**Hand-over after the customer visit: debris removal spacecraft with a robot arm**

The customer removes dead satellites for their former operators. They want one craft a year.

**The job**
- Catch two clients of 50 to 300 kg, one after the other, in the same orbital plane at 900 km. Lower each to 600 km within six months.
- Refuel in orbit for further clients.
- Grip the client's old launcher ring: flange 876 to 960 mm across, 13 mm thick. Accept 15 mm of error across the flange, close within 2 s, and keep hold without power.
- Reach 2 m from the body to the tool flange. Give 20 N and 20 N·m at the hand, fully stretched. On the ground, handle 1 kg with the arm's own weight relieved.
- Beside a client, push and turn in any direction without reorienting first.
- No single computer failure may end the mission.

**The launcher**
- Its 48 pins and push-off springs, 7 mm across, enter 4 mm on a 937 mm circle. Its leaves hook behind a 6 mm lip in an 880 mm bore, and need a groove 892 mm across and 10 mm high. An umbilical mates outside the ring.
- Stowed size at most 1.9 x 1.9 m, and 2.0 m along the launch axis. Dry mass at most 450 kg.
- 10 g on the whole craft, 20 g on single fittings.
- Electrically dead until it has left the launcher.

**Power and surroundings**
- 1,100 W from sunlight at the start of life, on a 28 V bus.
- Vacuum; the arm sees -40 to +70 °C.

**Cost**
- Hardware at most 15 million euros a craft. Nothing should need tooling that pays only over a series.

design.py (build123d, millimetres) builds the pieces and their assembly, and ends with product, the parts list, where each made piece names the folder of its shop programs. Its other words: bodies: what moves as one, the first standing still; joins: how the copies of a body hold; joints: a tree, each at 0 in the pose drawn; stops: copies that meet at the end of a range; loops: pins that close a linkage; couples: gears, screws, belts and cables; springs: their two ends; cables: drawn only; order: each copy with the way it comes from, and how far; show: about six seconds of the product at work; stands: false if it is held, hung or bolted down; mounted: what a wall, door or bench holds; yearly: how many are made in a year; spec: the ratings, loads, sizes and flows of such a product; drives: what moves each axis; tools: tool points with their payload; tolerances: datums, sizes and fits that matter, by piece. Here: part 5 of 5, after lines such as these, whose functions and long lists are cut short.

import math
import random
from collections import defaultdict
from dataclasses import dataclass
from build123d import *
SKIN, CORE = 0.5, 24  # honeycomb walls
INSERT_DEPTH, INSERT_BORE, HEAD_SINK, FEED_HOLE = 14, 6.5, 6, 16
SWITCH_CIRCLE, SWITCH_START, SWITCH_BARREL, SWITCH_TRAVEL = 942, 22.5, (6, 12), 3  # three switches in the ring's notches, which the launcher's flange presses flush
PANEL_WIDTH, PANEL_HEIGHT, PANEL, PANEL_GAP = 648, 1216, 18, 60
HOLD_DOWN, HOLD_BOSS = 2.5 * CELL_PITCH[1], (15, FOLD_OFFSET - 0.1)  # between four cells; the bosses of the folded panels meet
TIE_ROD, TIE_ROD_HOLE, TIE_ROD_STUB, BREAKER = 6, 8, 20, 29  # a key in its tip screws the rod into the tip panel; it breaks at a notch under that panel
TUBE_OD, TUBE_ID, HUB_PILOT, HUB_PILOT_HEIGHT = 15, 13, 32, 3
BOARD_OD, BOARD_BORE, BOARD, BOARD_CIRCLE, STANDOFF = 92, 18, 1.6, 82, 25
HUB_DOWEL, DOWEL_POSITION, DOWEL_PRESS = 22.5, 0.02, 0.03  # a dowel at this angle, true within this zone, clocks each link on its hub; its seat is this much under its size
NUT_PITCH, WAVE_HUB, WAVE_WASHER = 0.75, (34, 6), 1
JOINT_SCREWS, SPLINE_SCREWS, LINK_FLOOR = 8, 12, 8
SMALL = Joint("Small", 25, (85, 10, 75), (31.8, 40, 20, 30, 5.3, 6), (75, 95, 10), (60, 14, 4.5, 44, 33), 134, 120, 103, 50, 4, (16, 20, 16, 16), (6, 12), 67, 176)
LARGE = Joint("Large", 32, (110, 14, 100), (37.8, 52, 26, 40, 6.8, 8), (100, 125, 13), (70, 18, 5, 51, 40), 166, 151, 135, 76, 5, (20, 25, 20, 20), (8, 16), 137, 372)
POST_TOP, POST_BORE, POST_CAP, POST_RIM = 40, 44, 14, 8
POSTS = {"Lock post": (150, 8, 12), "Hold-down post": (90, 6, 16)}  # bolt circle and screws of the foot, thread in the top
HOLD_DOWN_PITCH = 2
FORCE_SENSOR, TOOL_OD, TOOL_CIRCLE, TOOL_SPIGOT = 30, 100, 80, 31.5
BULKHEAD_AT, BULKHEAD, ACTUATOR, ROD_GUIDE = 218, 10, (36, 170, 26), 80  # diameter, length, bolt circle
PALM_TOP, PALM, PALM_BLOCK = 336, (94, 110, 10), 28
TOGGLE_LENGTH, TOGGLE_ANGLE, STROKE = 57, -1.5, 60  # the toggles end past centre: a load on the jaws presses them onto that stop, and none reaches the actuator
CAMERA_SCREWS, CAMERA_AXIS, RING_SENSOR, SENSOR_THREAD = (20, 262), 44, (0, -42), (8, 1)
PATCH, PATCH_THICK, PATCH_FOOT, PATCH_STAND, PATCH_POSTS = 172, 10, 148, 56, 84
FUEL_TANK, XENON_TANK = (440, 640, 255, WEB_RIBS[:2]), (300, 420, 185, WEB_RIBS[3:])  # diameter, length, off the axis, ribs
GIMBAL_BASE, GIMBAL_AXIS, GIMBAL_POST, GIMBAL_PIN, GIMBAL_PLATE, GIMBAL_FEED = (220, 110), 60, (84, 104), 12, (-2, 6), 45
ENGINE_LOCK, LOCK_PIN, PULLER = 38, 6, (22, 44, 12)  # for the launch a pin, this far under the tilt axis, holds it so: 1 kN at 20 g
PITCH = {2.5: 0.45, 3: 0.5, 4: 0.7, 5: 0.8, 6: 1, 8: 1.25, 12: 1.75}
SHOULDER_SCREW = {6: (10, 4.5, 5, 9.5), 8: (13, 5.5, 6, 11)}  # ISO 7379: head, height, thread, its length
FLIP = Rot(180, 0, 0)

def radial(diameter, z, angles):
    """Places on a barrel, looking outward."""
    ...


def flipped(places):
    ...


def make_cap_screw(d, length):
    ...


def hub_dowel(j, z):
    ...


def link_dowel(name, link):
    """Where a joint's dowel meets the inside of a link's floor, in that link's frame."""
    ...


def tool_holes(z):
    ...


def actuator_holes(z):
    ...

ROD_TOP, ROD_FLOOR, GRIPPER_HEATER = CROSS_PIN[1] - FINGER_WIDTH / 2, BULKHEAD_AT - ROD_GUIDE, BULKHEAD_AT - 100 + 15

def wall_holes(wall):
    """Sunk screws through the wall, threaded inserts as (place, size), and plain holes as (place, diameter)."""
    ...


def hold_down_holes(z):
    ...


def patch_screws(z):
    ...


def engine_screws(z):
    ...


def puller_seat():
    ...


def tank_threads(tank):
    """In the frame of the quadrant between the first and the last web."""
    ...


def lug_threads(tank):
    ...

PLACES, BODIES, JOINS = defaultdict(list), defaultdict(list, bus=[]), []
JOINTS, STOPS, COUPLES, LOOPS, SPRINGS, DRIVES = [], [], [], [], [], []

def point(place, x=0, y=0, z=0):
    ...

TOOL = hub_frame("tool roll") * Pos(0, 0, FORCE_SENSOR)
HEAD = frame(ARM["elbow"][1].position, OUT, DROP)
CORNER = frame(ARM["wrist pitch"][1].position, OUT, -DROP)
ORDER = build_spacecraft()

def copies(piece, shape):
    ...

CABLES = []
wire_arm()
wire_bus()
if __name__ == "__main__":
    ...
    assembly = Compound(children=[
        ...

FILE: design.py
        *copies("Screw M6x20, thread lock", make_cap_screw(6, 20)),  # Screw M6x20, thread lock
        *copies("Screw M6x35, thread lock", make_cap_screw(6, 35)),  # Screw M6x35, thread lock
        *copies("Screw M8x20, thread lock", make_cap_screw(8, 20)),  # Screw M8x20, thread lock
        *copies("Screw M8x25, thread lock", make_cap_screw(8, 25)),  # Screw M8x25, thread lock
    ])

AL6061, AL7075, AL5052, STAINLESS, TITANIUM = "aluminium 6061-T6", "aluminium 7075-T6", "aluminium 5052-H32", "stainless steel 303", "titanium grade 2"
BARE, STEEL, GOLD = "aluminium", "stainless steel", "gold"
GREY, PANEL_GREY, DARK = "#7d7d80 anodised aluminium", "#565a62 anodised aluminium", "#222225 anodised aluminium"


def made(folder, material, finish, **more):
    return {"folder": folder, "material": material, "finish": finish, **more}


def bought(what, material, finish, grams, **more):
    return {"bought": what, "material": material, "finish": finish, "grams": grams, **more}


def tapped(places, d, length, male=False, pitch=None):
    return [{"male": male, "d": d, "pitch": pitch or PITCH[d], "from": point(place), "to": point(place, z=-length)} for place in places]


def shoulder_screw(d, length, grams):
    thread, run = SHOULDER_SCREW[d][2:]
    return bought(f"shoulder screw ISO 7379 {d} x {length}, class 12.9", "alloy steel 12.9", "blackened steel", grams, threads=tapped([Pos(0, 0, -length)], thread, run, male=True))


def blanket(wall, grams):
    return bought(f"multilayer insulation, 15 layers under polyimide, vented and earthed, sewn to the {wall.lower()}'s pattern", "metallised polymer films", GOLD, grams)


def inserts(wall):
    return [thread for place, size in wall_holes(wall)[1] for thread in tapped([place * Pos(0, 0, -SKIN)], size, INSERT_DEPTH + size - 5 - SKIN)]


def nut_thread(j, male):
    return [{"male": male, "d": j.bearing[0] - 1, "pitch": NUT_PITCH, "from": [0, 0, j.z_hub_end], "to": [0, 0, j.z_nut - 0.5 * male]}]


PIECES = {
    "Launcher ring": made("launcher_ring", AL7075, DARK),
    "Base plate": made("base_plate", AL6061, "#b8922e gold anodised aluminium"),
    "Ring wall skin": made("ring_wall_skin", AL5052, DARK),
    "Ring wall core": bought("aluminium honeycomb core 24 mm with potted inserts, ring wall", "aluminium honeycomb", "aluminium", 2600, threads=inserts("Ring wall")),
    "Ring wall blanket": blanket("Ring wall", 610),
    "Arm deck skin": made("arm_deck_skin", AL5052, DARK),
    "Arm deck core": bought("aluminium honeycomb core 24 mm with potted inserts, arm deck", "aluminium honeycomb", "aluminium", 4300, threads=inserts("Arm deck")),
    "Arm deck blanket": blanket("Arm deck", 800),
    "Top wall skin": made("top_wall_skin", AL5052, DARK),
    "Top wall core": bought("aluminium honeycomb core 24 mm with potted inserts, top wall", "aluminium honeycomb", "aluminium", 3900, threads=inserts("Top wall")),
    "Top wall blanket": blanket("Top wall", 930),
    "Bottom wall skin": made("bottom_wall_skin", AL5052, DARK),
    "Bottom wall core": bought("aluminium honeycomb core 24 mm with potted inserts, bottom wall", "aluminium honeycomb", "aluminium", 4000, threads=inserts("Bottom wall")),
    "Bottom wall blanket": blanket("Bottom wall", 500),
    "Wing wall skin": made("wing_wall_skin", AL5052, DARK),
    "Wing wall core": bought("aluminium honeycomb core 24 mm with potted inserts, wing wall", "aluminium honeycomb", "aluminium", 3700, threads=inserts("Wing wall")),
    "Wing wall blanket": blanket("Wing wall", 810),
    "Frame angle": made("frame_angle", AL6061, BARE),
    "Shear web": made("shear_web", AL6061, BARE),
    "Propellant tank stay": made("propellant_tank_stay", AL6061, BARE),
    "Xenon tank stay": made("xenon_tank_stay", AL6061, BARE),
    "Hatch cover": made("hatch_cover", AL5052, DARK),
    "Panel skin": made("panel_skin", AL5052, PANEL_GREY),
    "Panel core": bought("aluminium honeycomb core 17 mm with potted bushes, edges taped", "aluminium honeycomb", "#565a62 paint", 750),
    "Tip panel core": bought("aluminium honeycomb core 17 mm with potted bushes, edges taped, notched at one side", "aluminium honeycomb", "#565a62 paint", 760, threads=tapped(hold_down_holes(PANEL - SKIN), TIE_ROD, PANEL + HOLD_BOSS[1])),
    "Solar cell sheet": bought("solar cell strings, 78 triple-junction cells with cover glass on polyimide film, 32 V 190 W", "glass", "#77797b paint", 1100),
    "Spring leaf": made("spring_leaf", AL7075, PANEL_GREY),
    "Stop leaf": made("stop_leaf", AL7075, PANEL_GREY),
    "Root bracket": made("root_bracket", AL7075, DARK),
    "Root leaf": made("root_leaf", AL7075, DARK),
    "Hinge spring": made("hinge_spring", "stainless spring steel 301", "stainless steel", flexible=True),
    "Hinge bush": bought("flanged composite bush 8 x 10 x 17, flange 15", "stainless steel strip with sintered bronze and PTFE lining", "stainless steel", 4.5),
    "Hinge damper case": bought("hollow rotary viscous damper 20 x 44, 4 N m s a radian", "aluminium", "aluminium", 26),
    "Hinge damper rotor": bought("hollow rotary viscous damper 20 x 44, 4 N m s a radian", "stainless steel", "stainless steel", 16),
    "Latch pin": made("latch_pin", "phosphor bronze", "bronze"),
    "Latch spring": made("latch_spring", "stainless spring steel 301", STEEL),
    "Retractor spring": made("retractor_spring", "stainless spring steel 301", STEEL),
    "Panel bush": bought("insulating grommet bush 16 x 18", "PEEK", "#c9b99b plastic", 2),
    "Wall bush": bought("insulating grommet bush 16 x 25", "PEEK", "#c9b99b plastic", 2.8),
    "Radiator foil": bought("self-adhesive silvered radiator foil 560 x 300", "polymer film", "chrome", 92),
    "Antenna mast": made("antenna_mast", "PA12", "#d9c3a5 plastic"),
    "Mast sleeve": bought("flanged compression limiter for M5, 5.3 x 8 x 8, flange 12", "aluminium", "aluminium", 0.8),
    "Mast insert": {"bought": "INSERT M4x8"},
    "Patch stand": made("patch_stand", AL6061, GREY),
    "Lock post": made("lock_post", AL6061, BARE),
    "Hold-down post": made("hold_down_post", AL6061, BARE),
    "Wheel cradle": made("wheel_cradle", AL6061, BARE),
    "Thruster bracket": made("thruster_bracket", AL6061, BARE),
    "Sensor bench": made("sensor_bench", AL6061, DARK),
    "Controller case": made("controller_case", AL6061, DARK),
    "Controller lid": made("controller_lid", AL5052, DARK),
    "Arm controller board": made("arm_controller_board", "FR4", "green"),
    "Battery": bought("lithium-ion battery 28 V 40 Ah with protection, thermistors and thermostat heaters 20 W", "aluminium", "aluminium", 13000),
    "Flight computer": bought("flight computer 28 V 25 W, with a buffered video splitter card that either computer can feed", "aluminium", "black paint", 6700),
    "Radio": bought("S-band radio 28 V 15 W", "aluminium", "black paint", 3200),
    "X-band transmitter": bought("X-band transmitter 28 V 25 W", "aluminium", "black paint", 1100),
    "Navigation receiver": bought("satellite navigation receiver with two ports, 28 V 3 W", "aluminium", "black paint", 600),
    "Magnetometer": bought("three-axis magnetometer with two ports, 28 V 1 W", "aluminium", "black paint", 250),
    "Power unit": bought("power conditioning and distribution unit 28 V 1200 W with latching current limiters", "aluminium", "black paint", 12000),
    "Thruster supply": bought("Hall thruster power supply with two control ports, 28 V 700 W", "aluminium", "black paint", 9000),
    "Gyro unit": bought("gyro unit, four axes, with two ports, 28 V 12 W", "aluminium", "black paint", 4500),
    "Valve module": bought("valve module with twin-coil latch valves, filter, regulator, pressure sensors, and thermostat heaters 20 W for itself and the pipes, 28 V", "aluminium", "titanium", 5500),
    "Reaction wheel": bought("reaction wheel 8 N m s with two ports, 28 V 20 W", "aluminium", "black paint", 5500),
    "Torque rod": bought("magnetic torque rod 70 A m2 with two windings, 28 V 3 W", "steel", "black paint", 2300),
    "Propellant tank": bought("diaphragm propellant tank 70 litres, 24 bar, with thermostat heaters 28 V 20 W", "titanium", "titanium", 11000, threads=tapped(tank_threads(FUEL_TANK) + lug_threads(FUEL_TANK), 8, 16)),
    "Xenon tank": bought("carbon-wrapped xenon tank 20 litres, 186 bar, with thermostat heaters 28 V 10 W", "titanium", "dark grey paint", 8000, threads=tapped(tank_threads(XENON_TANK) + lug_threads(XENON_TANK), 8, 16)),
    "Thruster": bought("monopropellant thruster 1 N with twin valve, twin coils and thermostat heaters 3 W, 28 V", "stainless steel", "stainless steel", 400),
    "Hall thruster": bought("Hall thruster 40 mN, 650 W", "steel", "white ceramic", 3500),
    "Engine gimbal base": bought("thruster pointing mechanism, one axis, 35 degrees each way, geared stepper motor with two windings and brake, 28 V, 10 N m", "aluminium", "aluminium", 1250, threads=tapped([puller_seat()], PULLER[2], GIMBAL_POST[1] - GIMBAL_POST[0])),
    "Engine gimbal cradle": bought("thruster pointing mechanism, one axis, 35 degrees each way, geared stepper motor with two windings and brake, 28 V, 10 N m", "aluminium", "aluminium", 550, threads=tapped(engine_screws(GIMBAL_PLATE[1]), 5, GIMBAL_PLATE[1] - GIMBAL_PLATE[0])),
    "Pin puller": bought("pin puller, pin 6, stroke 10, 2.5 kN in shear, 28 V", "stainless steel", "stainless steel", 90, threads=tapped([Pos()], PULLER[2], GIMBAL_POST[1] - GIMBAL_POST[0] - 2, male=True)),  # set with thread lock
    "Refuelling coupling": bought("refuelling coupling with shut-off valve", "titanium", "dark grey paint", 900),
    "Xenon coupling": bought("xenon refuelling coupling with shut-off valve, 200 bar, for filling on the ground and in orbit", "titanium", "dark grey paint", 900),
    "Fill valve": bought("fill and drain valve with cap, 310 bar", "titanium", "titanium", 90),
    "Umbilical socket": bought("wall socket for charging, test and the arming plug", "aluminium", "nickel", 70),
    "Wing socket": bought("wall socket for a solar wing, 32 V 20 A", "aluminium", "nickel", 35),
    "Release nut": bought("release nut M8, 28 V", "stainless steel", "stainless steel", 180, threads=tapped([Pos()], 12, 12, male=True)),
    "Rod breaker": bought("hold-down unit: shape-memory breaker with its notched M6 tie rod, retractor spring and catcher, 8 kN, 28 V 80 W", "titanium", "titanium", 212,
                          threads=tapped([Pos()], POSTS["Hold-down post"][2], POST_CAP, True, HOLD_DOWN_PITCH)),
    "Tie rod stub": bought("threaded end of a notched tie rod M6, with hexagon socket", "titanium", "titanium", 2, threads=tapped([Pos()], TIE_ROD, TIE_ROD_STUB, male=True)),
    "Arm launch bolt": bought("flanged socket cap screw M8 x 25, A286", "stainless steel", "stainless steel", 18),
    "Disc antenna": bought("navigation disc antenna 170 mm", "aluminium", "#e4dfd0 paint", 450),
    "Patch antenna": bought("X-band patch antenna 172 mm", "aluminium", "#c0c2c8 paint", 480, threads=tapped(flipped(patch_screws(0)), 4, PATCH_THICK - 2)),
    "Rod antenna": bought("rod antenna 80 mm", "aluminium", "black paint", 60),
    "Helix antenna": bought("S-band helix antenna", "aluminium", "#b9a27c paint", 240),
    "Horizon sensor": bought("horizon sensor, two windows, 28 V 1 W", "aluminium", "#8f8a7e paint", 400),
    "Sun sensor": bought("sun sensor, two axes", "aluminium", "aluminium", 220),
    "Front sun sensor": bought("fine sun sensor, two axes, 60 degrees each way, two channels, 28 V", "aluminium", "black paint", 110),
    "Separation switch": bought("sealed plunger switch M6, travel 3, 28 V", "stainless steel", "black paint", 6, threads=tapped([Pos()], *SWITCH_BARREL, male=True)),  # set with thread lock
    "Separation connector": bought("zero-force separation connector, socket half, 15 ways, 28 V 3 A", "aluminium", "black paint", 15),
    "Star camera": bought("star camera with baffle, 28 V 4 W", "aluminium", "black paint", 1400),
    "Far camera": bought("narrow-angle camera 28 V 4 W", "aluminium", "black paint", 1100),
    "Near camera": bought("wide-angle camera 28 V 4 W", "aluminium", "black paint", 600),
    "Approach lamp": bought("blue LED lamp 28 V 20 W", "aluminium", "aluminium", 450),
    "Laser rangefinder": bought("laser rangefinder 28 V 6 W", "aluminium", "black paint", 950),
    "Large output hub": made("large_output_hub", TITANIUM, "titanium", threads=nut_thread(LARGE, True)),
    "Large bearing retainer": made("large_bearing_retainer", AL7075, BARE),
    "Large bearing housing": made("large_bearing_housing", TITANIUM, "titanium"),
    "Large inner spacer": made("large_inner_spacer", STAINLESS, STEEL),
    "Large outer spacer": made("large_outer_spacer", STAINLESS, STEEL),
    "Large preload nut": made("large_preload_nut", TITANIUM, "titanium", threads=nut_thread(LARGE, False)),
    "Large cup clamp": made("large_cup_clamp", STAINLESS, STEEL),
    "Large cable tube": made("large_cable_tube", AL7075, BARE),
    "Large motor housing": made("large_motor_housing", AL7075, BARE),
    "Large end cover": made("large_end_cover", AL7075, BARE),
    "Large rotor shaft": made("large_rotor_shaft", TITANIUM, "titanium"),
    "Large housing cover": made("large_housing_cover", AL7075, GREY),
    "Large circular spline": bought("strain wave reducer, cup component set 32, 160 to 1, 137 N m, hollow", "cast iron", "grey steel", 445),
    "Large flexspline": bought("strain wave reducer, cup component set 32, 160 to 1, 137 N m, hollow", "alloy steel", "bright steel", 178),
    "Large wave generator": bought("strain wave reducer, cup component set 32, 160 to 1, 137 N m, hollow", "bearing steel", "bright steel", 267, threads=tapped(radial(WAVE_HUB[0], LARGE.z_spline + 3, [0]), 4, 6)),
    "Large stator": bought("frameless torque motor 70 x 18, bore 40, 1.25 N m, 28 V", "electrical steel and copper", "copper", 290),
    "Large rotor": bought("frameless torque motor 70 x 18, bore 40, 1.25 N m, 28 V", "steel and magnets", "nickel", 112),
    "Large output bearing inner ring": bought("thin section bearing 100 x 125 x 13, angular, 440C, 18.3 kN", "bearing steel", "ground steel", 120),
    "Large output bearing outer ring": bought("thin section bearing 100 x 125 x 13, angular, 440C, 18.3 kN", "bearing steel", "ground steel", 190),
    "Large band heater": bought("polyimide foil band heater 28 V 12 W with thermistor and thermostat, 75 mm", "polyimide", "#c8781e plastic", 3, flexible=True),
    "Small output hub": made("small_output_hub", TITANIUM, "titanium", threads=nut_thread(SMALL, True)),
    "Small bearing retainer": made("small_bearing_retainer", AL7075, BARE),
    "Small bearing housing": made("small_bearing_housing", TITANIUM, "titanium"),
    "Small inner spacer": made("small_inner_spacer", STAINLESS, STEEL),
    "Small outer spacer": made("small_outer_spacer", STAINLESS, STEEL),
    "Small preload nut": made("small_preload_nut", TITANIUM, "titanium", threads=nut_thread(SMALL, False)),
    "Small cup clamp": made("small_cup_clamp", STAINLESS, STEEL),
    "Small cable tube": made("small_cable_tube", AL7075, BARE),
    "Small motor housing": made("small_motor_housing", AL7075, BARE),
    "Small end cover": made("small_end_cover", AL7075, BARE),
    "Small rotor shaft": made("small_rotor_shaft", TITANIUM, "titanium"),
    "Small housing cover": made("small_housing_cover", AL7075, GREY),
    "Small circular spline": bought("strain wave reducer, cup component set 25, 160 to 1, 67 N m, hollow", "cast iron", "grey steel", 210),
    "Small flexspline": bought("strain wave reducer, cup component set 25, 160 to 1, 67 N m, hollow", "alloy steel", "bright steel", 84),
    "Small wave generator": bought("strain wave reducer, cup component set 25, 160 to 1, 67 N m, hollow", "bearing steel", "bright steel", 126, threads=tapped(radial(WAVE_HUB[0], SMALL.z_spline + 3, [0]), 4, 6)),
    "Small stator": bought("frameless torque motor 60 x 14, bore 33, 0.67 N m, 28 V", "electrical steel and copper", "copper", 170),
    "Small rotor": bought("frameless torque motor 60 x 14, bore 33, 0.67 N m, 28 V", "steel and magnets", "nickel", 66),
    "Small output bearing inner ring": bought("thin section bearing 75 x 95 x 10, angular, 440C, 14 kN", "bearing steel", "ground steel", 55),
    "Small output bearing outer ring": bought("thin section bearing 75 x 95 x 10, angular, 440C, 14 kN", "bearing steel", "ground steel", 88),
    "Small band heater": bought("polyimide foil band heater 28 V 12 W with thermistor and thermostat, 65 mm", "polyimide", "#c8781e plastic", 3, flexible=True),
    "Rotor bearing inner ring": {"bought": "BEARING 6805"},
    "Rotor bearing outer ring": {"bought": "BEARING 6805"},
    "Wave washer": bought("bearing preload wave washer 33 x 36.4, five waves of 0.4, free height 1.75, 100 N at 1", "spring steel", "blackened steel", 0.7),
    "Rotor stop": made("rotor_stop", STAINLESS, STEEL),
    "Dowel 6x12": {"bought": "ISO2338 6x12"},
    "Dowel 6x16": {"bought": "ISO2338 6x16"},
    "Dowel 8x16": {"bought": "ISO2338 8x16"},
    "Set screw M4x5, thread lock": {"bought": "ISO4026 M4x5"},
    "Set screw M6x8, thread lock": {"bought": "ISO4026 M6x8"},
    "Motor lead bush": bought("insulating grommet bush 6 x 8", "PEEK", "#c9b99b plastic", 0.3),
    "Case bush": bought("insulating grommet bush 14 x 3", "PEEK", "#c9b99b plastic", 0.4),
    "Cheek bush": bought("insulating grommet bush 14 x 5", "PEEK", "#c9b99b plastic", 0.5),
    "Board standoff": bought("hexagon standoff M3 x 25, male and female", "stainless steel", "stainless steel", 4.5, threads=tapped([Pos()], 3, 8, male=True) + tapped([Pos(0, 0, STANDOFF)], 3, 9)),
    "Brake body": bought("spring-applied brake 2.5 N m, 24 V 9 W, bore 22, 60 x 14", "mild steel S235", "zinc steel", 175),
    "Brake disc": bought("spring-applied brake 2.5 N m, 24 V 9 W, bore 22, 60 x 14", "steel hub, aluminium disc with linings", "black linings", 20),
    "Small brake body": bought("spring-applied brake 1 N m, 24 V 9 W, bore 22, 60 x 14", "mild steel S235", "zinc steel", 175),
    "Small brake disc": bought("spring-applied brake 1 N m, 24 V 9 W, bore 22, 60 x 14", "steel hub, aluminium disc with linings", "black linings", 20),
    "Input encoder ring": bought("magnetic encoder ring and reader 40, bore 22, absolute 18 bit", "stainless steel", "black magnetic rim on steel", 18),
    "Input encoder reader": bought("magnetic encoder ring and reader 40, bore 22, absolute 18 bit", "plastic", "black plastic", 2),
    "Output encoder ring": bought("magnetic encoder ring and reader 40, bore 15, absolute 18 bit", "stainless steel", "black magnetic rim on steel", 18),
    "Output encoder reader": bought("magnetic encoder ring and reader 40, bore 15, absolute 18 bit", "plastic", "black plastic", 2),
    "Joint board": made("joint_board", "FR4", "green"),
    "Arm pedestal": made("arm_pedestal", AL7075, GREY),
    "Shoulder housing": made("shoulder_housing", AL7075, GREY),
    "Hub adapter": made("hub_adapter", AL7075, GREY),
    "Boom collar": made("boom_collar", AL7075, GREY),
    "Upper boom tube": made("upper_boom_tube", AL6061, GREY),
    "Elbow housing": made("elbow_housing", AL7075, GREY),
    "Forearm head": made("forearm_head", AL7075, GREY),
    "Head lid": made("head_lid", AL7075, GREY),
    "Forearm tube": made("forearm_tube", AL6061, GREY),
    "Forearm wrap": made("forearm_wrap", "PET", "#5e5a58 plastic"),
    "Joint socket": made("joint_socket", AL7075, GREY),
    "Wrist plug": made("wrist_plug", AL7075, BARE),
    "Wrist corner": made("wrist_corner", AL7075, GREY),
    "Corner lid": made("corner_lid", AL7075, GREY),
    "Wrist tube": made("wrist_tube", AL6061, GREY),
    "Lock saddle": made("lock_saddle", AL7075, GREY),
    "Wrist saddle": made("wrist_saddle", AL7075, GREY),
    "Bolt catcher": made("bolt_catcher", AL7075, GREY),
    "Force sensor": bought("six-axis force-torque sensor 100 mm, hollow, 28 V, CAN", "aluminium", "aluminium", 450, threads=tapped(tool_holes(FORCE_SENSOR), 6, 11)),
    "Gripper base": made("gripper_base", AL7075, GREY),
    "Gripper cheek": made("gripper_cheek", AL7075, GREY),
    "Gripper bulkhead": made("gripper_bulkhead", AL7075, GREY),
    "Gripper palm": made("gripper_palm", AL7075, DARK),
    "Crosshead": made("crosshead", "phosphor bronze", "bronze"),
    "Toggle link": made("toggle_link", TITANIUM, "titanium"),
    "Gripper finger": made("gripper_finger", "stainless steel 420", STEEL),
    "Jaw sleeve": made("jaw_sleeve", "phosphor bronze", "bronze"),
    "Gripper actuator case": bought("linear actuator 36 mm, 28 V 60 W, 500 N at 50 mm/s, stroke 60, with a 1000 N spring brake, encoder and CAN driver", "aluminium", "black paint", 720, threads=tapped(actuator_holes(BULKHEAD_AT), 3, 8)),
    "Gripper actuator rod": bought("linear actuator 36 mm, 28 V 60 W, 500 N at 50 mm/s, stroke 60, with a 1000 N spring brake, encoder and CAN driver", "stainless steel", "stainless steel", 80, threads=tapped([Pos(0, 0, ROD_TOP) * FLIP], 6, 12, male=True)),
    "Gripper band heater": bought("polyimide foil band heater 28 V 8 W with thermostat, 36 mm", "polyimide", "#c8781e plastic", 2, flexible=True),
    "Wrist camera": bought("wrist camera with lamp and coaxial video output, 28 V 3 W", "aluminium", "black paint", 110),
    "Ring sensor": bought("photoelectric sensor M8 x 1, range 30 mm, 28 V", "stainless steel", "stainless steel", 12, threads=tapped([Pos()], SENSOR_THREAD[0], 30, True, SENSOR_THREAD[1])),  # set with thread lock
    "Shoulder screw 6x16": shoulder_screw(6, 16, 7),
    "Shoulder screw 6x35": shoulder_screw(6, 35, 11),
    "Shoulder screw 6x50": shoulder_screw(6, 50, 14),
    "Shoulder screw 8x80": shoulder_screw(8, 80, 39),
    "Lock nut M5": {"bought": "ISO7040 M5"},
    "Lock nut M6": {"bought": "ISO7040 M6"},
    "Button screw M3x8, thread lock": {"bought": "ISO7380 M3x8"},
    "Button screw M4x12, thread lock": {"bought": "ISO7380 M4x12"},
    "Button screw M5x10, thread lock": {"bought": "ISO7380 M5x10"},
    "Button screw M5x12, thread lock": {"bought": "ISO7380 M5x12"},
    "Screw M3x8, thread lock": {"bought": "ISO4762 M3x8"},
    "Screw M3x16, thread lock": {"bought": "ISO4762 M3x16"},
    "Screw M3x20, thread lock": {"bought": "ISO4762 M3x20"},
    "Screw M4x8, thread lock": {"bought": "ISO4762 M4x8"},
    "Screw M4x12, thread lock": {"bought": "ISO4762 M4x12"},
    "Screw M4x16, thread lock": {"bought": "ISO4762 M4x16"},
    "Screw M4x20, thread lock": {"bought": "ISO4762 M4x20"},
    "Screw M4x50, thread lock": {"bought": "ISO4762 M4x50"},
    "Screw M5x12, thread lock": {"bought": "ISO4762 M5x12"},
    "Screw M5x16, thread lock": {"bought": "ISO4762 M5x16"},
    "Screw M5x20, thread lock": {"bought": "ISO4762 M5x20"},
    "Screw M5x25, thread lock": {"bought": "ISO4762 M5x25"},
    "Screw M5x30, thread lock": {"bought": "ISO4762 M5x30"},
    "Screw M6x16, thread lock": {"bought": "ISO4762 M6x16"},
    "Screw M6x20, thread lock": {"bought": "ISO4762 M6x20"},
    "Screw M6x35, thread lock": {"bought": "ISO4762 M6x35"},
    "Screw M8x20, thread lock": {"bought": "ISO4762 M8x20"},
    "Screw M8x25, thread lock": {"bought": "ISO4762 M8x25"},
}

CLOCKING = {  # piece: its dowel's hole, and the side of z = 0 on which that lies
    "Large output hub": (hub_dowel(LARGE, 0), -1), "Small output hub": (hub_dowel(SMALL, 0), -1), "Hub adapter": (hub_dowel(LARGE, 0), 1),
    "Wrist plug": (hub_dowel(SMALL, 0), 1), "Forearm head": (link_dowel("elbow", HEAD), 1), "Wrist corner": (link_dowel("wrist pitch", CORNER), 1)}
TOLERANCES = {  # each clocking dowel is held close to its pilot; the dowels that carry torque are reamed through both pieces
    **{piece: {"datums": [[0, -HUB_PILOT / 2 - 3, 0], [HUB_PILOT / 2, 0, HUB_PILOT_HEIGHT / 2]],
               "features": [{"at": [*point(hole)[:2], side * LINK_FLOOR / 2], "size": "H7", "position": DOWEL_POSITION}]} for piece, ([hole], side) in CLOCKING.items()},
    "together": [["Hub adapter", "Shoulder housing"], ["Hub adapter", "Boom collar"], ["Wrist plug", "Wrist corner"], ["Gripper base", "Gripper cheek"], ["Gripper palm", "Gripper cheek"]]}

product = {
    "name": "Debris removal spacecraft with a seven-axis robot arm",
    "yearly": 1,
    "pieces": PIECES,
    "bodies": dict(BODIES),
    "joins": JOINS,
    "joints": JOINTS,
    "stops": STOPS,
    "loops": LOOPS,
    "couples": COUPLES,
    "springs": SPRINGS,
    "tolerances": TOLERANCES,
    "drives": DRIVES,
    "tools": [{"on": "Gripper palm-1", "at": point(TOOL, z=PALM_TOP), "payload_kg": 1}],  # on the ground, with its own weight relieved; in orbit it handles clients of 300 kg
    # Supply rails:
    #   wings, 32 V, 18 A each -> power unit <-> two batteries, 28 V, 40 Ah each
    #   28 V bus, 40 A from the power unit's current limiters -> two computers (12 A each), thruster supply (25 A), release nuts and pin puller (4 A each,
    #     50 ms), rod breakers (3 A each, 35 s), arm controller board (15 A fuse)
    #   Either computer flies the craft alone. Each has a radio and a star camera of its own, and a lead with power and data to every wheel, rod, thruster
    #     pair and valve module, and to gyro, magnetometer, receiver, front sun sensor, sensor bench, thruster supply, engine gimbal and arm controller.
    #   28 V arm bus, on five pins each way, with CAN and the enable line: arm controller board -> seven joint boards in a chain (8 A fuse each) -> gripper
    #     actuator. The controller shares 12 A among the joints, and trips above that.
    #   28 V survival rail, which no stop and no computer cuts: power unit -> thermostat heaters of tanks (50 W), batteries (40 W), valve modules with
    #     the pipes (40 W) and thrusters (36 W), 6 A in all, which keep the bus over 10 C in safe mode; and through a 5 A fuse on the controller board and
    #     two pins of the arm's harness -> eight band heaters on their own thermostats, 3.3 A in all
    #   on each joint board: 12 V, 0.5 A for the gate drivers; 3.3 V, 0.5 A for its processor and both encoder readers, which are soldered to it
    # Each motor hangs on its joint board's bridge by a red lead, whose contacts pass the bush before they go into their plug. Its 7 A at the peak flow in the
    # phases; at 5 degrees a second it takes at most 2.5 A from the bus. Each brake (0.4 A, pulsed down to 24 V) and heater (0.43 A) has a black lead.
    # The harness's flat plugs, 4 x 7 in section, pass the cable tubes end first.
    # The gripper actuator has its own driver (2.2 A), and feeds its heater, the force sensor, the wrist camera and the ring sensor by the leads on the gripper.
    # The wrist camera's pictures go to the second flight computer by a coaxial cable of their own. Its splitter card, fed through fuses and diodes from
    # either computer, passes them to the first through the link between the two, which holds a coaxial cable, a data pair and a supply pair.
    # Stop circuit: the arming plug inhibits the power unit's outputs, and so do the separation switches until two of the three have left the launcher's
    # flange. A flight computer's enable line holds the arm controller board's switch on; when it drops, all drives lose power and the brakes close.
    # The gripper stays shut on its toggles.
    "cables": CABLES,
    "order": ORDER,
    "show": [
        {"move": {"shoulder pitch": -12}, "seconds": 0.4},
        {"move": {"shoulder pitch": -35, "elbow": -15}, "seconds": 0.5},
        {"move": {"shoulder yaw": -40, "shoulder pitch": -40, "shoulder roll": 60, "elbow": -110, "wrist roll": -50, "wrist pitch": -70, "grip": -STROKE}, "seconds": 1.8},
        {"move": {"shoulder yaw": -60, "wrist roll": 20, "wrist pitch": -110, "tool roll": 90}, "seconds": 1.2},
        {"move": {"grip": 0}, "seconds": 0.7},
        {"move": {"shoulder yaw": -20, "shoulder pitch": -75, "shoulder roll": 10, "elbow": -45, "wrist pitch": -60, "tool roll": 0, "engine tilt": 50}, "seconds": 1.5}],
    "stands": False,
    "mounted": ["Launcher ring-1"],
    "spec": {"grams": 395000, "volts": 28, "watts": 1100},  # dry mass and what the wings give, both estimates
}
